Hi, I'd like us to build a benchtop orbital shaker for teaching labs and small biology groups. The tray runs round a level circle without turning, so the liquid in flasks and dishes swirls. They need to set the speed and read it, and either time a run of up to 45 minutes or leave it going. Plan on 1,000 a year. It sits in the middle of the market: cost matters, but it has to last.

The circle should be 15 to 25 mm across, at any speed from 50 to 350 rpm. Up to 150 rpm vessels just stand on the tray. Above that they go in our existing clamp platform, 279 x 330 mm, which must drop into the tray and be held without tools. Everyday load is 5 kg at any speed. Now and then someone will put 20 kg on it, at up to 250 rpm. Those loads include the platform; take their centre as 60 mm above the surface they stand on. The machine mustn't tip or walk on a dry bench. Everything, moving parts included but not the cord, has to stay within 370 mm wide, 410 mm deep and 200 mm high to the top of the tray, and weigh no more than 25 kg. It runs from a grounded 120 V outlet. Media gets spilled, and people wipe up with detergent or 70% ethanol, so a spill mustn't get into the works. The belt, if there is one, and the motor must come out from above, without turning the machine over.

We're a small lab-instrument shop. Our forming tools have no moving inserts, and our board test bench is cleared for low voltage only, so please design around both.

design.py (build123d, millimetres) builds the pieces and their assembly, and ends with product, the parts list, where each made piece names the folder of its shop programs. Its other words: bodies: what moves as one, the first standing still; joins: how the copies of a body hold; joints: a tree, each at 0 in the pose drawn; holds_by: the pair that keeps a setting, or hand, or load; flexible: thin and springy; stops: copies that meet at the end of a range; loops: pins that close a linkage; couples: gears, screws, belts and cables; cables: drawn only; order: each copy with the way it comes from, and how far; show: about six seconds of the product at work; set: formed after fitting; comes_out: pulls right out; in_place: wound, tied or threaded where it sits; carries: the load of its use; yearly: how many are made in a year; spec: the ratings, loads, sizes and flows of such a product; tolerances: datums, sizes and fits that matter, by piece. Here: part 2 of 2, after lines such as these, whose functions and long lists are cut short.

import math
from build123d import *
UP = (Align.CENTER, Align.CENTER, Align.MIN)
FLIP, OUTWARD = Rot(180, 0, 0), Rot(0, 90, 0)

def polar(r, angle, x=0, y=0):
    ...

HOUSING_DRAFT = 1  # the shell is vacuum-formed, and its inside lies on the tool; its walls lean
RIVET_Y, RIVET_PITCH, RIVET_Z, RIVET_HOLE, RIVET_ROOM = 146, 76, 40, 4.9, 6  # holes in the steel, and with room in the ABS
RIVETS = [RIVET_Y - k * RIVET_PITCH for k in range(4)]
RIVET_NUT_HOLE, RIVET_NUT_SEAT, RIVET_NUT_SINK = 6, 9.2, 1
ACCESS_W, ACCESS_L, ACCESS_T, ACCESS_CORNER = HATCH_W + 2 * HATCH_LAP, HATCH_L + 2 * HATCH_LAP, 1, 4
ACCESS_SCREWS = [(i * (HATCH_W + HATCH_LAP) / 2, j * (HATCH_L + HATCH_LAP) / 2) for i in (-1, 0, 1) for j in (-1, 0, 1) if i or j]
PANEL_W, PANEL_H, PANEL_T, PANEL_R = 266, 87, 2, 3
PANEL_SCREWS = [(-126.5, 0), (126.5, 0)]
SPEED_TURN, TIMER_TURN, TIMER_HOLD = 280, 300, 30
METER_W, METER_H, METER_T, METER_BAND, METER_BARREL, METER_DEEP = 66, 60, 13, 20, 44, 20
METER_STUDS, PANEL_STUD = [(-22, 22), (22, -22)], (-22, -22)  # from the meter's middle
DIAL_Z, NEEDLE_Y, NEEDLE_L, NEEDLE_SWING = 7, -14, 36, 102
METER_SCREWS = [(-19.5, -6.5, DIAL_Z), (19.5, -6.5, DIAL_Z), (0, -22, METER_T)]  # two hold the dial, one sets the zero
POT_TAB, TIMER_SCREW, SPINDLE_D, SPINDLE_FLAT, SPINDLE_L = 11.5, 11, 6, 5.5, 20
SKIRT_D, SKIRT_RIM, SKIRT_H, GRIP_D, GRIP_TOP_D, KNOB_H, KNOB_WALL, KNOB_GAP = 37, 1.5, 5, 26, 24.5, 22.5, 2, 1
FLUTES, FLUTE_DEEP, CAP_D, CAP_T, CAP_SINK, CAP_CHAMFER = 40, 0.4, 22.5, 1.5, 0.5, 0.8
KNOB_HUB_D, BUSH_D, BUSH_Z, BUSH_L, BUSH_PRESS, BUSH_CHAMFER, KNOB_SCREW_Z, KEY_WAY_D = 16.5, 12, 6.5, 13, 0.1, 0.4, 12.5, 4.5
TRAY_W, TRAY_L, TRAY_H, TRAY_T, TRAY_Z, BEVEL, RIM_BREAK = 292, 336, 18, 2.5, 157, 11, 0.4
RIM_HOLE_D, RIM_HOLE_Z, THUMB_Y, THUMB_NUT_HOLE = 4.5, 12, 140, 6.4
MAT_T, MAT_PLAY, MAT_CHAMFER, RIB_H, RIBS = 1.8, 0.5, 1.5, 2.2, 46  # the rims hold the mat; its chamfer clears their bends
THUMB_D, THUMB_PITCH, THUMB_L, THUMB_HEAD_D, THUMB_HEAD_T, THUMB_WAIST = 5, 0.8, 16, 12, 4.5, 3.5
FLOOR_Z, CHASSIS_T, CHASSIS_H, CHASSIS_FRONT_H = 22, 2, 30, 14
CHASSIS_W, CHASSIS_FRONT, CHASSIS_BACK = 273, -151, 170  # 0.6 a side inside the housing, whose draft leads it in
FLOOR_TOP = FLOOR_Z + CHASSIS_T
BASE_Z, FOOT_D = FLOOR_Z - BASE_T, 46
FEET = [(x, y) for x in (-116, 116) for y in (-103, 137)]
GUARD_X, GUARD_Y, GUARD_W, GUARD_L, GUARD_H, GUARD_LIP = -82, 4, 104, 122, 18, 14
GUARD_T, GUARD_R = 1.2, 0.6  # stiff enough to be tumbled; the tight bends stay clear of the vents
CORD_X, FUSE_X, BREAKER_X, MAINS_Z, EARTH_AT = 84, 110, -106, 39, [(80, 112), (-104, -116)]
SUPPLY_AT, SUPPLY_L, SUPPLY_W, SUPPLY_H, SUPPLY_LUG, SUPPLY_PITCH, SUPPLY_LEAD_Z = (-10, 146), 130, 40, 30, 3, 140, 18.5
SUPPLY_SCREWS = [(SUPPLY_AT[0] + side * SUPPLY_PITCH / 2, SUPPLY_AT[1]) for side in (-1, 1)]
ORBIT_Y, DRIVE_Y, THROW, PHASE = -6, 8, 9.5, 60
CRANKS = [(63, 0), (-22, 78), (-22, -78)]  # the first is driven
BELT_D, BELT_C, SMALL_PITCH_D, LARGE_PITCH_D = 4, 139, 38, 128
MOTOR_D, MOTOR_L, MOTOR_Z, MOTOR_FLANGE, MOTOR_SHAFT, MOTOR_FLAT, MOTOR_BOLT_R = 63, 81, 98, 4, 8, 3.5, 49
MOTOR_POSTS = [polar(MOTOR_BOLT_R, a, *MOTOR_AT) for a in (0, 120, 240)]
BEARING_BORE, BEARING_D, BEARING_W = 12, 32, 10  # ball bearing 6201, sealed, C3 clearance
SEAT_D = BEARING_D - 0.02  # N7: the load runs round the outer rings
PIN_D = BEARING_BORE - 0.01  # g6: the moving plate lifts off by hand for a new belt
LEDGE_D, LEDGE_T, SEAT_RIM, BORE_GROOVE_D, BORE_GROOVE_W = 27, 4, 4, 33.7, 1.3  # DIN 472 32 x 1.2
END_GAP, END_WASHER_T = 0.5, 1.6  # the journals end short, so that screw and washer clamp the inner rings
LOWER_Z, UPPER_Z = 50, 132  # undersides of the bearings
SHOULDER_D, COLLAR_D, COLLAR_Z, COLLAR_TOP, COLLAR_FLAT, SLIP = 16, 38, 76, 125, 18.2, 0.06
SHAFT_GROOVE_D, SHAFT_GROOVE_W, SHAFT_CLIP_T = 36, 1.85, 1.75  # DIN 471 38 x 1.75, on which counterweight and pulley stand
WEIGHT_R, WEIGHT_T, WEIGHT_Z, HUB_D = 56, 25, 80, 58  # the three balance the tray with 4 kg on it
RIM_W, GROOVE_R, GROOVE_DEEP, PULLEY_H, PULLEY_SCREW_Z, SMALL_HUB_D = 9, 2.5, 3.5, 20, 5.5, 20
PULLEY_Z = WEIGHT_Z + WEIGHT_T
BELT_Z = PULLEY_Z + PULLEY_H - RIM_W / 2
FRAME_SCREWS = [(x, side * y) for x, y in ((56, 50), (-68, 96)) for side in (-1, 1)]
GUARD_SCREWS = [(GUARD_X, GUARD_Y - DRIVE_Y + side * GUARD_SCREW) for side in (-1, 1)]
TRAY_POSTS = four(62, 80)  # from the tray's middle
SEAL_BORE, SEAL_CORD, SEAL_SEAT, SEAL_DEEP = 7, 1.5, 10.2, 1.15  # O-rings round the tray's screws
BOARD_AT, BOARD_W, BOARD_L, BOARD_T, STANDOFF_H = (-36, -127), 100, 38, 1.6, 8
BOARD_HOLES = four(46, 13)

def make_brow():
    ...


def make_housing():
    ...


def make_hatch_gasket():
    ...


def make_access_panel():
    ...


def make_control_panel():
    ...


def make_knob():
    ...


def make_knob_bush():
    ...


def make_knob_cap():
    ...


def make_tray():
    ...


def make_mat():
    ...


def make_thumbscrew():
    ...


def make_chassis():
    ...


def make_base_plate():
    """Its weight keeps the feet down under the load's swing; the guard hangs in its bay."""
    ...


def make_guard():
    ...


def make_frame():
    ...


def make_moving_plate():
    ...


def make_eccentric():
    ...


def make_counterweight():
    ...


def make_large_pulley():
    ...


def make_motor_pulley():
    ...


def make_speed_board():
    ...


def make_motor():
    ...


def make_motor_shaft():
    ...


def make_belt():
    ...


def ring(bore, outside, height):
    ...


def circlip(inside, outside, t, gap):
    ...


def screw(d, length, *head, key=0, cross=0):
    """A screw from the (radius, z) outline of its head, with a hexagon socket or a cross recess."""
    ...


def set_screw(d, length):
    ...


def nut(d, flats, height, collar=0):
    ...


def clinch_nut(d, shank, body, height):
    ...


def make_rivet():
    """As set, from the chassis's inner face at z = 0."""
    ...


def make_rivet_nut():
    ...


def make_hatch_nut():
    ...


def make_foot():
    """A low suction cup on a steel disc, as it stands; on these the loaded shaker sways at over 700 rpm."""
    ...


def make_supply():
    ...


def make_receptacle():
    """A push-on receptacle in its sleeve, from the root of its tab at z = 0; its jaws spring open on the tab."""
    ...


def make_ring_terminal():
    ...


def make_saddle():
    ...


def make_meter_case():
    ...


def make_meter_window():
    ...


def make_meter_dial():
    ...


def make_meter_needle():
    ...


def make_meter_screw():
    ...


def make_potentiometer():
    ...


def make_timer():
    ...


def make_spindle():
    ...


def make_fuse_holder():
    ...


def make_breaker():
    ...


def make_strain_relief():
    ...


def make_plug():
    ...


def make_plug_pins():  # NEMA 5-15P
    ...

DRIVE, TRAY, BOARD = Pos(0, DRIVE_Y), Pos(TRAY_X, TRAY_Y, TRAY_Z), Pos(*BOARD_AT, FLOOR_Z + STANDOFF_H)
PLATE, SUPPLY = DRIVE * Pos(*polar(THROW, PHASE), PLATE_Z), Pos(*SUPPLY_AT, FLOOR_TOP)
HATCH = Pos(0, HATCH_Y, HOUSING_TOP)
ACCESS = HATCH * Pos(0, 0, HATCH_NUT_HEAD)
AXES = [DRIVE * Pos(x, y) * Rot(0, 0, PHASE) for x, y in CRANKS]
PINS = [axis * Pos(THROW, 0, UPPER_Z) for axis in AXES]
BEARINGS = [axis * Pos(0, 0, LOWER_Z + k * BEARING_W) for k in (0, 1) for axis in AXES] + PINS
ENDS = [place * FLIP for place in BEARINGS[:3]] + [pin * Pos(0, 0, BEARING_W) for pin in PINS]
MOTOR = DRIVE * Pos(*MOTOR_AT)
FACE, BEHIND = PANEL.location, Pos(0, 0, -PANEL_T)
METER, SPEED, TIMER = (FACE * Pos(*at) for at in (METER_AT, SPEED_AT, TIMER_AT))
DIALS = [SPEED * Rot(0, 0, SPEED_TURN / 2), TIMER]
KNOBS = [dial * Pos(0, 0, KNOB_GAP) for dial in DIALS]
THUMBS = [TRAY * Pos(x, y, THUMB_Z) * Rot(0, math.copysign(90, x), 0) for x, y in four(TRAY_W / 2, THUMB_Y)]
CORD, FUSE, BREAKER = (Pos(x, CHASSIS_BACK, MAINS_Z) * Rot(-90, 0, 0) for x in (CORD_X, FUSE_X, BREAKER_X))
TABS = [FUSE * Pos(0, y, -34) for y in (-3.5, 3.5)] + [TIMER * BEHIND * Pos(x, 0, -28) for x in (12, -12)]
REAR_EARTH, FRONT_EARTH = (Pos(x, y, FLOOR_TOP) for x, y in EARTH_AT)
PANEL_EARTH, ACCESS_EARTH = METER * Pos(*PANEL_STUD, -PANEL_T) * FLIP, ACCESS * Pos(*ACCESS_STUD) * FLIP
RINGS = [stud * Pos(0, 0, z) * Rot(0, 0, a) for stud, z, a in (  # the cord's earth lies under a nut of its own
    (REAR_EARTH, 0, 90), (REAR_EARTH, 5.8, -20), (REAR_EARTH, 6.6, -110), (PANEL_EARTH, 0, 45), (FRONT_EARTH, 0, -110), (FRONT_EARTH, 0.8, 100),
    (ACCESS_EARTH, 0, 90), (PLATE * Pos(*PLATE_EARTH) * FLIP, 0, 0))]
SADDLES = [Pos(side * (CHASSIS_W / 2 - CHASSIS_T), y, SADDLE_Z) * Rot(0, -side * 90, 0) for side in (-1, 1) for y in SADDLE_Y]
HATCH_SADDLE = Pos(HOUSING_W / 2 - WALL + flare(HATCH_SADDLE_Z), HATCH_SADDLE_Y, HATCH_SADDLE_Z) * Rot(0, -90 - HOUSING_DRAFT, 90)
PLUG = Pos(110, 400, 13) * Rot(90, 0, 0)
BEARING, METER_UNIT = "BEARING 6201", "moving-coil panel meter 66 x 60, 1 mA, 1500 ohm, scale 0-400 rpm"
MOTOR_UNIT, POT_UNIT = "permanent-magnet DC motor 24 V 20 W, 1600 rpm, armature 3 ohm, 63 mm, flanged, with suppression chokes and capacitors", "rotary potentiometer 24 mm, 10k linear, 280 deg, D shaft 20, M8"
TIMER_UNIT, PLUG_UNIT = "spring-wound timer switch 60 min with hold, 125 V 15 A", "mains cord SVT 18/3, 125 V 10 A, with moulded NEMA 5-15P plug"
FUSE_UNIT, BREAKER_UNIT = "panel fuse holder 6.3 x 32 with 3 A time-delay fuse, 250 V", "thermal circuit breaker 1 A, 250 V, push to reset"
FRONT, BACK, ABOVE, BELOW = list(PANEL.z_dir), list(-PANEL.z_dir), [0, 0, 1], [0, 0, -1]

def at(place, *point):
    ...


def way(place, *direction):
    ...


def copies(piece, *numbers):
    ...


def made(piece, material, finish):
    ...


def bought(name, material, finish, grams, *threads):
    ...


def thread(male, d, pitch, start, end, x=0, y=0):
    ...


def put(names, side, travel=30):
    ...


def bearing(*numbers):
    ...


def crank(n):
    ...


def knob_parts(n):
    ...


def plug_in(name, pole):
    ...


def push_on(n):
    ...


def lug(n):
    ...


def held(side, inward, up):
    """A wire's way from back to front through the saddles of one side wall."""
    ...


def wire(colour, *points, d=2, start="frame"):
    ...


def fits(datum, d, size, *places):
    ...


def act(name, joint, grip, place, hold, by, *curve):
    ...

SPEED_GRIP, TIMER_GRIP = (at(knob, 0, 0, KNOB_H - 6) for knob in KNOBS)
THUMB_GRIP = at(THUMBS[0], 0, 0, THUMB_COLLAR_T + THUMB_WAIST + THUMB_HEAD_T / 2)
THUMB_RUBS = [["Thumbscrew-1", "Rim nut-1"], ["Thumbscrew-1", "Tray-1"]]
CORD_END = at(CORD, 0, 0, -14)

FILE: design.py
MOTOR_LEADS = [at(MOTOR, *polar(MOTOR_D / 2, a), 50) for a in (275, 290, 305)]
SUPPLY_IN, SUPPLY_OUT = ([at(SUPPLY, side * (SUPPLY_L / 2 + 2), y, SUPPLY_LEAD_Z) for y in (-1.4, 1.4)] for side in (1, -1))
MOTOR_TURN = round(360 * LARGE_PITCH_D / SMALL_PITCH_D)  # for one orbit

product = {
    "name": "Benchtop orbital shaker",
    "yearly": 1000,
    "pieces": {
        **made("Housing", "ABS V0", "#c9c8ba plastic"),
        **made("Brow", "ABS V0", "#c9c8ba plastic"),
        **made("Access panel", "steel DC01", "#d8d6cc paint"),
        **made("Hatch gasket", "foam", "black rubber"),  # closed-cell EPDM, self-adhesive
        **made("Chassis", "steel DC01", "zinc steel"),
        **made("Base plate", "mild steel S235", "dark grey paint"),
        **made("Guard", "steel DC01", "#d8d6cc paint"),
        **made("Frame", "cast iron", "dark grey paint"),
        **made("Moving plate", "aluminium A356", "aluminium"),
        **made("Eccentric", "steel C45", "steel"),
        **made("Counterweight", "mild steel S235", "blackened steel"),
        **made("Large pulley", "cast iron", "blackened steel"),
        **made("Motor pulley", "aluminium 6061-T6", "aluminium"),
        **made("Tray", "aluminium 5052-H32", "aluminium"),
        **made("Mat", "rubber EPDM", "#f2f1ea rubber"),
        **made("Thumbscrew", "brass C360", "nickel"),
        **made("Control panel", "aluminium 5052-H32", "black paint"),
        **made("Knob", "ABS", "black plastic"),
        **made("Knob bush", "brass C360", "brass"),
        **made("Knob cap", "aluminium 6061-T6", "aluminium"),
        **made("Speed board", "FR4", "green"),
        "Bearing inner ring": {"bought": BEARING},
        "Bearing outer ring": {"bought": BEARING},
        "Bore circlip": {**bought("bore circlip DIN 472 32 x 1.2, groove 33.7 x 1.3", "spring steel", "blackened spring steel", 2.3), "flexible": True},
        "Shaft circlip": {**bought("shaft circlip DIN 471 38 x 1.75, groove 36 x 1.85", "spring steel", "blackened spring steel", 5.6), "flexible": True},
        "End washer": bought("large washer ISO7093 M6, 18 x 1.6", "zinc steel", "zinc steel", 2.8),
        "Motor": bought(MOTOR_UNIT, "steel", "black paint", 1100),
        "Motor shaft": bought(MOTOR_UNIT, "steel", "steel", 22),
        "Belt": bought("endless round belt 4 x 500, 85 Shore A, stretched 10%", "TPU", "green", 7.5),
        "Suction foot": bought("suction cup foot 46 x 12, 60 Shore A on a steel disc, M6 x 8 stud", "rubber", "#2b2214 rubber", 28, thread(True, 6, 1, BASE_Z, BASE_Z + 8)),
        "Meter case": bought(METER_UNIT, "ABS", "black plastic", 70, *[thread(True, 3, 0.5, 0, -8, x, y) for x, y in METER_STUDS],
                             *[thread(False, 2, 0.4, z, z - 2.6, x, y) for (x, y, _), z in zip(METER_SCREWS, (3, 3, METER_T))]),
        "Meter window": bought(METER_UNIT, "PC", "clear", 6),
        "Meter dial": bought(METER_UNIT, "aluminium", "white paint", 4),
        "Meter needle": bought(METER_UNIT, "aluminium", "black paint", 0.1),
        "Meter screw": bought(METER_UNIT, "steel", "nickel", 0.25, thread(True, 2, 0.4, 0, -6)),
        "Potentiometer": bought(POT_UNIT, "zinc steel", "zinc steel", 20, thread(True, 8, 0.75, 1, 8)),
        "Potentiometer shaft": bought(POT_UNIT, "aluminium", "aluminium", 2),
        "Potentiometer nut": bought(POT_UNIT, "brass", "nickel", 1.5, thread(False, 8, 0.75, 0, 2.5)),
        "Timer": bought(TIMER_UNIT, "zinc steel", "zinc steel", 110, *[thread(False, 3, 0.5, 0, -6, side * TIMER_SCREW) for side in (-1, 1)]),
        "Timer shaft": bought(TIMER_UNIT, "steel", "steel", 5),
        "Fuse holder": bought(FUSE_UNIT, "bakelite", "black plastic", 12, thread(True, 12.5, 1, 0, -10)),
        "Fuse holder nut": bought(FUSE_UNIT, "PA6", "black plastic", 1, thread(False, 12.5, 1, 0, 3)),
        "Motor breaker": bought(BREAKER_UNIT, "bakelite", "black plastic", 20, thread(True, 9.5, 1, 0, 10)),
        "Breaker nut": bought(BREAKER_UNIT, "brass", "nickel", 2, thread(False, 9.5, 1, 0, 2.5)),
        "Power supply": bought("potted power supply 100-240 V AC to 24 V DC, 35 W, IP67, class II, 148 x 40 x 30, with leads", "PC", "white plastic", 270),
        "Tab receptacle": {**bought("fully insulated push-on receptacle 6.3, 1 mm2", "PA6", "red plastic", 0.8), "flexible": True},
        "Strain relief": bought("snap-in cord grip, double-D hole 11.1 x 10, cord 6", "PA6", "black plastic", 1.2),
        "Mains plug": bought(PLUG_UNIT, "PVC", "black", 20),
        "Plug pins": bought(PLUG_UNIT, "brass", "brass", 7),
        "Earth ring terminal": bought("crimp ring lug M4, 1 mm2, uninsulated", "copper, tinned", "tin", 0.6),
        "Wire saddle": bought("self-adhesive wire saddle, opening 10 x 9", "PA6", "white plastic", 0.7),
        "Blind rivet": {**bought("blind rivet 4.8 x 10, dome, aluminium, grip 4 to 6", "aluminium AlMg3.5", "aluminium", 1.2), "set": True},
        "Rivet nut": {**bought("rivet nut M4, flat head 9 x 1, grip 0.5 to 3", "zinc steel", "zinc steel", 1.4, thread(False, 4, 0.7, -3.2, -7.7)), "set": True},
        "Hatch nut": {**bought("closed-end rivet nut M3, flat head 8 x 1, grip 2 to 3.5", "zinc steel", "zinc steel", 1.6, thread(False, 3, 0.5, -4, -11)), "set": True},
        "Panel screw, nylon patch": {"bought": "ISO7045 M4x12", "finish": "#3a281c paint"},
        **{piece: {"bought": size} for piece, size in {  # thread lock and nylon patches come on the screws
            "Cap screw, thread lock": "ISO4762 M6x12", "Frame screw, thread lock": "ISO4762 M6x25", "Supply screw, nylon patch": "ISO4762 M3x10", "Cover screw, nylon patch": "ISO7380 M3x10",
            "Guard screw, thread lock": "ISO7380 M4x12", "Earth screw, nylon patch": "ISO7380 M4x12", "Tray screw, thread lock": "ISO10642 M4x12", "Small screw, thread lock": "ISO7045 M3x6",
            "Hub set screw, thread lock": "ISO4026 M6x8", "Pulley set screw, thread lock": "ISO4026 M4x6", "Knob set screw": "ISO4026 M3x5", "Rim nut": "CLINCH M5", "Post seal": "ORING 7x1.5",
            "Standoff": "STANDOFF M3x8", "Earth stud": "STUD M4x16", "Earth nut": "ISO10511 M4", "Meter nut": "ISO10511 M3"}.items()},
    },
    "bodies": {
        "frame": ["Chassis-1"],
        "rotor": ["Motor shaft-1", "Motor pulley-1", "Pulley set screw, thread lock-1"],
        "crank": [*crank(1), "Large pulley-1", "Hub set screw, thread lock-4"],
        "rear idler": crank(2),
        "front idler": crank(3),
        "tray": ["Moving plate-1", "Tray-1", "Mat-1", *copies("Bearing outer ring", 7, 8, 9), *copies("Bore circlip", 4, 5, 6), "Earth ring terminal-8", "Earth screw, nylon patch-1",
                 *copies("Post seal", 1, 2, 3, 4), *copies("Tray screw, thread lock", 1, 2, 3, 4), *copies("Rim nut", 1, 2, 3, 4)],
        **{f"thumbscrew {n}": [f"Thumbscrew-{n}"] for n in (1, 2, 3, 4)},
        "speed knob": ["Potentiometer shaft-1", *knob_parts(1)],
        "timer knob": ["Timer shaft-1", *knob_parts(2)],
        "needle": ["Meter needle-1"],
    },
    "joins": [
        # Rim nuts, standoffs and studs clinch themselves: the sheet flows into their shanks' undercuts
        *[[name, "Chassis-1", "press"] for name in copies("Standoff", 1, 2, 3, 4) + copies("Earth stud", 1, 3)],
        *[[name, "Tray-1", "press"] for name in copies("Rim nut", 1, 2, 3, 4)],
        *[[name, "Housing-1", "crimp"] for name in copies("Rivet nut", 1, 2) + copies("Hatch nut", *range(1, 9))],
        *[[f"Bearing outer ring-{n}", "Frame-1" if n < 7 else "Moving plate-1", "press"] for n in range(1, 10)],
        *[[f"Bearing inner ring-{n + 1}", f"Eccentric-{n % 3 + 1}", "press"] for n in range(6)],  # a js6 push fit between shoulder and end washer
        *[[f"Knob {part}-{n}", f"Knob-{n}", how] for n in (1, 2) for part, how in (("bush", "press"), ("cap", "glue"))],
        *[[name, "Chassis-1", "glue"] for name in copies("Wire saddle", 1, 2, 3, 4)],
        *[[f"Tab receptacle-{n}", "Fuse holder-1" if n < 3 else "Timer-1", "clamp"] for n in (1, 2, 3, 4)],
        ["Earth stud-2", "Control panel-1", "press"], ["Earth stud-4", "Access panel-1", "press"], ["Hatch gasket-1", "Housing-1", "glue"], ["Wire saddle-5", "Housing-1", "glue"],
        ["Brow-1", "Housing-1", "glue"], ["Strain relief-1", "Chassis-1", "snap"], ["Mat-1", "Tray-1", "rests"],
        ["Meter window-1", "Meter case-1", "glue"],
    ],
    "joints": [
        {"name": "motor", "type": "hinge", "on": "frame", "moves": "rotor", "at": at(MOTOR, 0, 0, MOTOR_Z), "axis": ABOVE},
        *[{"name": body, "type": "hinge", "on": "frame", "moves": body, "at": at(axis, 0, 0, LOWER_Z + BEARING_W), "axis": ABOVE}
          for body, axis in zip(("crank", "rear idler", "front idler"), AXES)],
        {"name": "crank pin", "type": "hinge", "on": "crank", "moves": "tray", "at": at(PINS[0], 0, 0, BEARING_W / 2), "axis": ABOVE},
        *[{"name": f"thumbscrew {n}", "type": "screw", "on": "tray", "moves": f"thumbscrew {n}", "at": at(place), "axis": way(place, 0, 0, 1), "pitch": THUMB_PITCH,
           "range": [0, 360 * THUMB_L / THUMB_PITCH], "comes_out": True, "holds_by": [f"Thumbscrew-{n}", "Tray-1"]} for n, place in enumerate(THUMBS, 1)],
        {"name": "speed", "type": "hinge", "on": "frame", "moves": "speed knob", "at": at(SPEED), "axis": BACK, "range": [0, SPEED_TURN], "holds_by": ["Potentiometer shaft-1", "Potentiometer-1"]},
        # The timer does not stay where it is set: its escapement lets it run back to zero, and only "hold" stays
        {"name": "timer", "type": "hinge", "on": "frame", "moves": "timer knob", "at": at(TIMER), "axis": BACK, "range": [-TIMER_HOLD, TIMER_TURN], "holds_by": ["Timer shaft-1", "Timer-1"]},
        # The needle stands where the coil's current balances its hairspring
        {"name": "needle", "type": "hinge", "on": "frame", "moves": "needle", "at": at(METER, 0, NEEDLE_Y, DIAL_Z - 2), "axis": BACK, "range": [0, NEEDLE_SWING], "holds_by": "load"},
    ],
    "stops": [{"joint": f"thumbscrew {n}", "at": 0, "between": [f"Thumbscrew-{n}", "Tray-1"]} for n in (1, 2, 3, 4)],
    "loops": [{"between": ["tray", body], "at": at(pin, 0, 0, BEARING_W / 2), "axis": ABOVE} for body, pin in zip(("rear idler", "front idler"), PINS[1:])],
    "couples": [{"follows": "crank", "drive": "motor", "between": ["Large pulley-1", "Motor pulley-1"], "belt": "Belt-1"}],
    "cables": [
        wire("black rubber", at(PLUG, 0, 0, 46), (90, 320, 5), (62, 275, 20), (78, 225, MAINS_Z), at(CORD, 0, 0, 6), CORD_END, d=6),
        # Mains runs along the right wall; the supply's leads are joined to it in closed crimp caps
        wire("black plastic", CORD_END, (92, 135, 50), (98, 108, 50), *push_on(0)),  # live, to the fuse
        wire("black plastic", *push_on(1)[::-1], (118, 90, 38), *held(1, 0, -2), (112, -110, 40), (124, -100, 56), (112, -70, 68), *push_on(2)),  # fuse to timer
        wire("black plastic", SUPPLY_IN[0], (72, 140, 52), (100, 92, 56), *held(1, 0, 2), (84, -112, 42), (96, -92, 56), (78, -68, 66), *push_on(3)),  # supply to timer
        wire("white plastic", CORD_END, (76, 148, 44), SUPPLY_IN[1]),  # neutral
        wire("green plastic", CORD_END, (84, 142, 36), (93, 136, 32), (100, 146, 29), (94, 158, 27), (82, 157, 27), (79, 142, 26), lug(0)),  # earth, looped so that it is the last to go taut if the cord slips
        wire("green plastic", lug(1), (106, 100, 40), (120, 108, 58), (128, 128, 76), *[at(HATCH_SADDLE, 0, along, 6) for along in (8, -8)], (126, 124, 128), (120, 98, 132), (104, 92, 143),
             lug(6)),  # earth, with slack to tip the access panel up; its saddle keeps it from pulley and counterweights
        wire("green plastic", lug(7), (78, 118, 112), (92, 100, 85), (66, 92, 60), (70, 86, 38), lug(2), start="tray"),  # earth, a flexible loop from the moving plate
        wire("green plastic", lug(4), (-118, -138, 34), (-124, -118, 56), (-110, -112, 68), (-100, -128, 62), lug(3)),  # earth, to the control panel
        wire("green plastic", lug(5), (-108, -92, 42), (-76, -84, 44), (-100, -60, 46), (-74, -42, 50), MOTOR_LEADS[0]),  # earth, with slack to lift the motor
        # Low voltage runs along the left wall; the control panel's wires let it lie before its window while the board is set
        *[wire(colour, SUPPLY_OUT[k], (-86 - 2 * k, 134, 46), (-100 - 3 * k, 112, 50), *held(-1, 3 * k - 2, -2), (-118, -102, 44 + 3 * k), (-96, -124, 54 + 3 * k), *plug_in("supply", k))
          for k, colour in enumerate(("black plastic", "red plastic"))],
        *[wire("brown plastic", at(BREAKER, 16 * k - 8, 0, -38), (8 * k - 120, 108, 44), *held(-1, 3 * k - 2, 2), (-108, -102, 58 + 3 * k), (-62, -112, 62 + 3 * k), *plug_in("breaker", k)) for k in (0, 1)],
        *[wire(colour, MOTOR_LEADS[k + 1], (-62, -44, 52 + 3 * k), (-98, -66, 54 + 3 * k), (-60, -98, 54 + 3 * k), *plug_in("motor", k)) for k, colour in enumerate(("red plastic", "black plastic"))],
        *[wire("blue plastic", *plug_in("speed", k)[::-1], (30, -134 + 3 * k, 48), (54, -122, 50 + 3 * k), (12 + 3 * k, -120, 62), at(SPEED, 7.5 * (k - 1), -21, -5.5)) for k in range(3)],
        *[wire(colour, *plug_in("meter", k)[::-1], (-50, -130, 64 + 3 * k), (15 * k - 90, -108, 72), at(METER, 20 * k - 10, 0, -METER_DEEP - 6))
          for k, colour in enumerate(("grey plastic", "orange plastic"))],
    ],
    "order": [
        {"put": ["Chassis-1"]},
        put(copies("Standoff", 1, 2, 3, 4) + copies("Earth stud", 1, 3), BELOW),
        put(["Strain relief-1", "Fuse holder-1"], [0, 1, 0], 50),
        put(["Fuse holder nut-1", "Motor breaker-1"], [0, -1, 0], 45),
        put(["Breaker nut-1"], [0, 1, 0]),
        put(copies("Tab receptacle", 1, 2), [0, -1, 0]),
        *[put([name], ABOVE) for name in ("Earth ring terminal-1", "Earth nut-1", *copies("Earth ring terminal", 2, 3, 5, 6), *copies("Earth nut", 2, 4), "Speed board-1")],
        put(copies("Small screw, thread lock", 3, 4, 5, 6), ABOVE),
        {"group": "drive", "steps": [
            {"put": ["Frame-1"]},
            put(bearing(1, 2, 3), ABOVE, 50),
            put(bearing(4, 5, 6), ABOVE, 50),
            put(copies("Bore circlip", 1, 2, 3), ABOVE),
            put(copies("Eccentric", 1, 2, 3), ABOVE, 60),
            put(copies("End washer", 1, 2, 3), BELOW, 40),
            put(copies("Cap screw, thread lock", 1, 2, 3), BELOW, 45),
            put(copies("Shaft circlip", 1, 2, 3), ABOVE, 70),
            put(copies("Counterweight", 1, 2, 3), ABOVE, 70),
            put(copies("Hub set screw, thread lock", 1, 2, 3), way(AXES[0], 1, 0, 0), 12),
            put(["Motor-1", "Motor shaft-1"], ABOVE, 140),
            put(copies("Cap screw, thread lock", 7, 8, 9), ABOVE),
            put(["Large pulley-1", "Motor pulley-1"], ABOVE, 50),
            put(["Hub set screw, thread lock-4"], way(AXES[0], 1, 0, 0), 12),
            put(["Pulley set screw, thread lock-1"], [-1, 0, 0], 12),
            {"put": ["Belt-1"], "in_place": "wound"},  # stretched over the rims
            {"group": "carrier", "steps": [{"put": ["Moving plate-1"]}, put(bearing(7, 8, 9), BELOW), put(copies("Bore circlip", 4, 5, 6), BELOW),
                                           put(["Earth ring terminal-8"], BELOW), put(["Earth screw, nylon patch-1"], BELOW)]},
            put(["@carrier"], ABOVE),
            put(copies("End washer", 4, 5, 6), ABOVE),
            put(copies("Cap screw, thread lock", 4, 5, 6), ABOVE)]},
        put(["@drive"], ABOVE, 60),
        put(["Base plate-1"], BELOW),
        put(copies("Frame screw, thread lock", 1, 2, 3, 4) + copies("Suction foot", 1, 2, 3, 4), BELOW),
        put(["Power supply-1", *copies("Wire saddle", 1, 2, 3, 4)], ABOVE, 40),
        put(copies("Supply screw, nylon patch", 1, 2), ABOVE, 40),
        put(["Guard-1"], BELOW),
        put(copies("Guard screw, thread lock", 1, 2), BELOW),
        {"group": "shell", "steps": [{"put": ["Housing-1"]}, put(["Brow-1", *copies("Rivet nut", 1, 2)], FRONT), put(copies("Hatch nut", *range(1, 9)), ABOVE), put(["Hatch gasket-1"], ABOVE),
                                     put(["Wire saddle-5"], [-1, 0, 0])]},
        put(["@shell"], ABOVE, 160),
        put(copies("Blind rivet", 1, 2, 3, 4), [-1, 0, 0]),
        put(copies("Blind rivet", 5, 6, 7, 8), [1, 0, 0]),
        {"group": "controls", "steps": [
            {"put": ["Control panel-1"]},
            put(["Earth stud-2"], FRONT),
            put(["Earth ring terminal-4"], BACK),
            put(["Earth nut-3"], BACK),
            put(["Meter case-1", "Meter window-1", "Meter dial-1", "Meter needle-1", *copies("Meter screw", 1, 2, 3)], FRONT, 40),
            put(copies("Meter nut", 1, 2), BACK),
            put(["Potentiometer-1", "Potentiometer shaft-1"], BACK),
            put(["Timer-1", "Timer shaft-1"], BACK),
            put(copies("Tab receptacle", 3, 4), BACK),
            put(["Potentiometer nut-1", *copies("Small screw, thread lock", 1, 2)], FRONT),
            *[step for n, place in enumerate(KNOBS, 1) for step in (
                {"group": f"knob {n}", "steps": [{"put": [f"Knob-{n}"]}, put([f"Knob bush-{n}"], BACK), put([f"Knob cap-{n}"], FRONT)]},
                put([f"@knob {n}"], FRONT),
                put([f"Knob set screw-{n}"], way(place, 0, -1, 0), 15))]]},
        put(["@controls"], FRONT, 70),
        put(copies("Panel screw, nylon patch", 1, 2), FRONT),
        {"group": "cover", "steps": [{"put": ["Access panel-1"]}, put(["Earth stud-4"], ABOVE), put(["Earth ring terminal-7"], BELOW), put(["Earth nut-5"], BELOW)]},
        put(["@cover"], ABOVE),
        put(copies("Cover screw, nylon patch", *range(1, 9)) + copies("Post seal", 1, 2, 3, 4), ABOVE),
        {"group": "platform", "steps": [{"put": ["Tray-1"]}, put(copies("Rim nut", 1, 4), [1, 0, 0]), put(copies("Rim nut", 2, 3), [-1, 0, 0])]},
        put(["@platform"], ABOVE),
        put(copies("Tray screw, thread lock", 1, 2, 3, 4), ABOVE),
        put(["Mat-1"], ABOVE),
        put(copies("Thumbscrew", 1, 4), [-1, 0, 0]),
        put(copies("Thumbscrew", 2, 3), [1, 0, 0]),
        put(["Mains plug-1", "Plug pins-1"], ABOVE),  # the plug comes moulded on its cord, which goes in with the strain relief
    ],
    "show": [
        {"move": {"timer": 180}, "seconds": 1},
        {"move": {"speed": 65, "needle": 30, "motor": MOTOR_TURN}, "seconds": 1.2},
        {"move": {"motor": 9 * MOTOR_TURN}, "seconds": 4, "steady": True},
    ],
    "carries": [{"on": ["Mat-1"], "newtons": 223}],  # by its weight alone it stands with 22.7 kg up to 290 rpm, 7 kg at 400 rpm; beyond that the feet's suction holds it
    "tolerances": {  # three cranks bind unless their seats and throws agree
        "Frame": fits([0, 0, 0], SEAT_D, "JS7", *[[x, y, LOWER_Z - FLOOR_TOP + BEARING_W] for x, y in CRANKS]),
        "Moving plate": fits([0, 0, 0], SEAT_D, "JS7", *[[x, y, SEAT_RIM + BEARING_W / 2] for x, y in CRANKS]),
        "Eccentric": fits([BEARING_BORE / 2, 0, LOWER_Z + BEARING_W - COLLAR_Z], PIN_D, "js6", [THROW, 0, UPPER_Z + BEARING_W / 2 - COLLAR_Z]),
    },
    "spec": {
        "volts": 120, "watts": 45, "rpm": 400, "grams": 21500, "meets": ["water", "ethanol"], "range_c": [4, 40],
        "acts": [
            act("back off a thumbscrew", "thumbscrew 1", "Thumbscrew-1", THUMB_GRIP, "Tray-1", THUMB_RUBS, (0, 300), (20, 5), (1080, 5)),
            act("snug a thumbscrew", "thumbscrew 1", "Thumbscrew-1", THUMB_GRIP, "Tray-1", THUMB_RUBS, (1080, 5), (20, 5), (0, 400)),
            {"act": "set a flask on the mat", "mate": "flask 250 ml", "grip": "Mat-1", "at": at(TRAY, 0, 0, TRAY_T + MAT_T + RIB_H), "hold": "Chassis-1", "by": ["its weight"],
             "from": 30, "to": 0, "curve": [[30, 2.2], [0, 2.2]], "source": "worked"},
            act("wind the timer", "timer", "Knob-2", TIMER_GRIP, "Housing-1", ["clock spring and contact cam of the bought timer"], (0, 90), (10, 170), (20, 120), (TIMER_TURN, 220)),
            act("set the timer to continuous", "timer", "Knob-2", TIMER_GRIP, "Housing-1", ["contact cam of the bought timer"], (0, 40), (-15, 120), (-TIMER_HOLD, 40)),
            act("set the speed", "speed", "Knob-1", SPEED_GRIP, "Housing-1", ["wiper and grease of the bought potentiometer"], (0, 20), (5, 15), (SPEED_TURN, 15)),
        ],
    },
}

if __name__ == "__main__":
    eccentric, weight, knob, bush, cap, thumbscrew = make_eccentric(), make_counterweight(), make_knob(), make_knob_bush(), make_knob_cap(), make_thumbscrew()
    inner_ring, outer_ring = ring(BEARING_BORE, 18.4, BEARING_W), ring(19, BEARING_D, BEARING_W)
    bore_clip, shaft_clip, end_washer = circlip(27.3, BORE_GROOVE_D, 1.2, 6.6), circlip(SHAFT_GROOVE_D, 44.4, SHAFT_CLIP_T, 6), ring(6.4, 18, END_WASHER_T)
    cap_screw, frame_screw = (screw(6, length, (3, 0), (5, 0), (5, 5.4), (4.5, 6), key=5) for length in (12, 25))
    supply_screw = screw(3, 10, (1.5, 0), (2.75, 0), (2.75, 2.7), (2.5, 3), key=2.5)
    button_screw = screw(4, 12, (2, 0), (3.8, 0), (3.8, 0.4), (3.2, 1.3), (1.6, 2.2), key=2.5)
    cover_screw = screw(3, 10, (1.5, 0), (2.85, 0), (2.85, 0.25), (2.6, 0.7), (1.2, 1.65), key=2)
    panel_screw = screw(4, 12, (2, 0), (4, 0), (4, 1.4), (3.4, 2.4), (2.4, 3.1), cross=4.4)
    small_screw = screw(3, 6, (1.5, 0), (2.8, 0), (2.8, 1.1), (1.6, 2.4), cross=3)
    tray_screw = screw(4, 12, (2, -2.48), (4.48, 0), key=2.5)
    hub_screw, knob_screw, spindle, stud = set_screw(6, 8), set_screw(3, 5), make_spindle(), Cylinder(2, 16, align=UP)
    foot, rim_nut, standoff, seal = make_foot(), clinch_nut(5, THUMB_NUT_HOLE, 8.7, 2), ring(3, 4.2, STANDOFF_H), Torus((SEAL_BORE + SEAL_CORD) / 2, SEAL_CORD / 2)
    rivet, rivet_nut, hatch_nut, terminal, meter_screw = make_rivet(), make_rivet_nut(), make_hatch_nut(), make_ring_terminal(), make_meter_screw()
    earth_nut, meter_nut, saddle, receptacle = nut(4, 7, 3.2, 1.8), nut(3, 5.5, 2.4, 1.6), make_saddle(), make_receptacle()
    assembly = Compound(children=[
        Pos(0, 0, FLOOR_Z) * make_chassis(),  # Chassis-1
        Pos() * make_housing(),  # Housing-1
        FACE * BEHIND * make_brow(),  # Brow-1
        *[Pos(side * (CHASSIS_W / 2 - CHASSIS_T), y, RIVET_Z) * Rot(0, side * (90 - HOUSING_DRAFT), 0) * rivet for side in (-1, 1) for y in RIVETS],  # Blind rivet
        *[FACE * BEHIND * Pos(x, y, -RIVET_NUT_SINK) * rivet_nut for x, y in PANEL_SCREWS],  # Rivet nut
        *[HATCH * Pos(x, y) * hatch_nut for x, y in ACCESS_SCREWS],  # Hatch nut
        HATCH * make_hatch_gasket(),  # Hatch gasket-1
        ACCESS * make_access_panel(),  # Access panel-1
        *[ACCESS * Pos(x, y, ACCESS_T) * cover_screw for x, y in ACCESS_SCREWS],  # Cover screw, nylon patch
        Pos(GUARD_X, GUARD_Y, FLOOR_Z - GUARD_H) * make_guard(),  # Guard-1
        *[DRIVE * Pos(x, y, FLOOR_Z - GUARD_T) * FLIP * button_screw for x, y in GUARD_SCREWS],  # Guard screw, thread lock
        Pos(0, 0, BASE_Z) * make_base_plate(),  # Base plate-1
        *[Pos(x, y) * foot for x, y in FEET],  # Suction foot
        DRIVE * Pos(0, 0, FLOOR_TOP) * make_frame(),  # Frame-1
        *[DRIVE * Pos(x, y, BASE_Z) * FLIP * frame_screw for x, y in FRAME_SCREWS],  # Frame screw, thread lock
        *[place * inner_ring for place in BEARINGS],  # Bearing inner ring
        *[place * outer_ring for place in BEARINGS],  # Bearing outer ring
        *[place * Pos(0, 0, BEARING_W) * bore_clip for place in BEARINGS[3:6]],  # Bore circlip
        *[pin * FLIP * bore_clip for pin in PINS],  # Bore circlip
        *[axis * Pos(0, 0, COLLAR_Z) * eccentric for axis in AXES],  # Eccentric
        *[end * end_washer for end in ENDS],  # End washer
        *[end * Pos(0, 0, END_WASHER_T) * cap_screw for end in ENDS],  # Cap screw, thread lock
        *[axis * Pos(0, 0, WEIGHT_Z - SHAFT_CLIP_T) * shaft_clip for axis in AXES],  # Shaft circlip
        *[axis * Pos(0, 0, WEIGHT_Z) * weight for axis in AXES],  # Counterweight
        *[axis * Pos(COLLAR_FLAT + 8, 0, WEIGHT_Z + WEIGHT_T / 2) * OUTWARD * hub_screw for axis in AXES],  # Hub set screw, thread lock
        AXES[0] * Pos(0, 0, PULLEY_Z) * make_large_pulley(),  # Large pulley-1
        AXES[0] * Pos(COLLAR_FLAT + 8, 0, PULLEY_Z + PULLEY_SCREW_Z) * OUTWARD * hub_screw,  # Hub set screw, thread lock-4
        MOTOR * Pos(0, 0, MOTOR_Z) * make_motor(),  # Motor-1
        MOTOR * Pos(0, 0, MOTOR_Z) * Rot(0, 0, 180) * make_motor_shaft(),  # Motor shaft-1
        *[DRIVE * Pos(x, y, MOTOR_Z + MOTOR_FLANGE) * cap_screw for x, y in MOTOR_POSTS],  # Cap screw, thread lock
        MOTOR * Pos(0, 0, PULLEY_Z) * Rot(0, 0, 180) * make_motor_pulley(),  # Motor pulley-1
        MOTOR * Rot(0, 0, 180) * Pos(MOTOR_FLAT + 6, 0, PULLEY_Z + PULLEY_SCREW_Z) * OUTWARD * set_screw(4, 6),  # Pulley set screw, thread lock-1
        DRIVE * Pos(*CRANKS[0], BELT_Z) * make_belt(),  # Belt-1

        PLATE * make_moving_plate(),  # Moving plate-1
        *[TRAY * Pos(x, y, -SEAL_DEEP / 2) * seal for x, y in TRAY_POSTS],  # Post seal
        TRAY * make_tray(),  # Tray-1
        *[TRAY * Pos(x, y, TRAY_T) * tray_screw for x, y in TRAY_POSTS],  # Tray screw, thread lock
        TRAY * Pos(0, 0, TRAY_T) * make_mat(),  # Mat-1
        *[place * Pos(0, 0, -TRAY_T) * FLIP * rim_nut for place in THUMBS],  # Rim nut
        *[place * thumbscrew for place in THUMBS],  # Thumbscrew
        FACE * make_control_panel(),  # Control panel-1
        *[FACE * Pos(x, y) * panel_screw for x, y in PANEL_SCREWS],  # Panel screw, nylon patch
        METER * make_meter_case(),  # Meter case-1
        METER * make_meter_window(),  # Meter window-1
        METER * make_meter_dial(),  # Meter dial-1
        METER * Pos(0, NEEDLE_Y, DIAL_Z - 3.95) * Rot(0, 0, 90 + NEEDLE_SWING / 2) * make_meter_needle(),  # Meter needle-1
        *[METER * Pos(*place) * meter_screw for place in METER_SCREWS],  # Meter screw
        *[METER * BEHIND * Pos(x, y) * FLIP * meter_nut for x, y in METER_STUDS],  # Meter nut
        SPEED * BEHIND * make_potentiometer(),  # Potentiometer-1
        DIALS[0] * BEHIND * spindle,  # Potentiometer shaft-1
        SPEED * nut(8, 11, 2.5),  # Potentiometer nut-1
        TIMER * BEHIND * make_timer(),  # Timer-1
        DIALS[1] * BEHIND * spindle,  # Timer shaft-1
        *[TIMER * Pos(side * TIMER_SCREW, 0) * small_screw for side in (-1, 1)],  # Small screw, thread lock
        *[place * knob for place in KNOBS],  # Knob
        *[place * Pos(0, 0, BUSH_Z) * bush for place in KNOBS],  # Knob bush
        *[place * Pos(0, 0, KNOB_H - CAP_SINK) * cap for place in KNOBS],  # Knob cap
        *[place * Pos(0, SPINDLE_D / 2 - SPINDLE_FLAT - 5, KNOB_SCREW_Z) * Rot(90, 0, 0) * knob_screw for place in KNOBS],  # Knob set screw
        BOARD * make_speed_board(),  # Speed board-1
        *[BOARD * Pos(x, y, -STANDOFF_H) * standoff for x, y in BOARD_HOLES],  # Standoff
        *[BOARD * Pos(x, y, BOARD_T) * small_screw for x, y in BOARD_HOLES],  # Small screw, thread lock
        SUPPLY * make_supply(),  # Power supply-1
        *[Pos(x, y, FLOOR_TOP + SUPPLY_LUG) * supply_screw for x, y in SUPPLY_SCREWS],  # Supply screw, nylon patch
        *[place * Pos(0, 0, -t) * stud for place, t in ((REAR_EARTH, CHASSIS_T), (PANEL_EARTH, PANEL_T), (FRONT_EARTH, CHASSIS_T), (ACCESS_EARTH, ACCESS_T))],  # Earth stud
        *[place * terminal for place in RINGS],  # Earth ring terminal
        *[RINGS[n] * Pos(0, 0, 0.8) * earth_nut for n in (0, 2, 3, 5, 6)],  # Earth nut
        RINGS[7] * Pos(0, 0, 0.8) * button_screw,  # Earth screw, nylon patch-1
        *[place * receptacle for place in TABS],  # Tab receptacle
        *[place * saddle for place in (*SADDLES, HATCH_SADDLE)],  # Wire saddle
        CORD * make_strain_relief(),  # Strain relief-1
        FUSE * make_fuse_holder(),  # Fuse holder-1
        FUSE * Pos(0, 0, -CHASSIS_T) * FLIP * nut(12.5, 16, 3),  # Fuse holder nut-1
        BREAKER * Pos(0, 0, -CHASSIS_T) * make_breaker(),  # Motor breaker-1
        BREAKER * nut(9.5, 13, 2.5),  # Breaker nut-1
        PLUG * make_plug(),  # Mains plug-1
        PLUG * make_plug_pins(),  # Plug pins-1
    ])
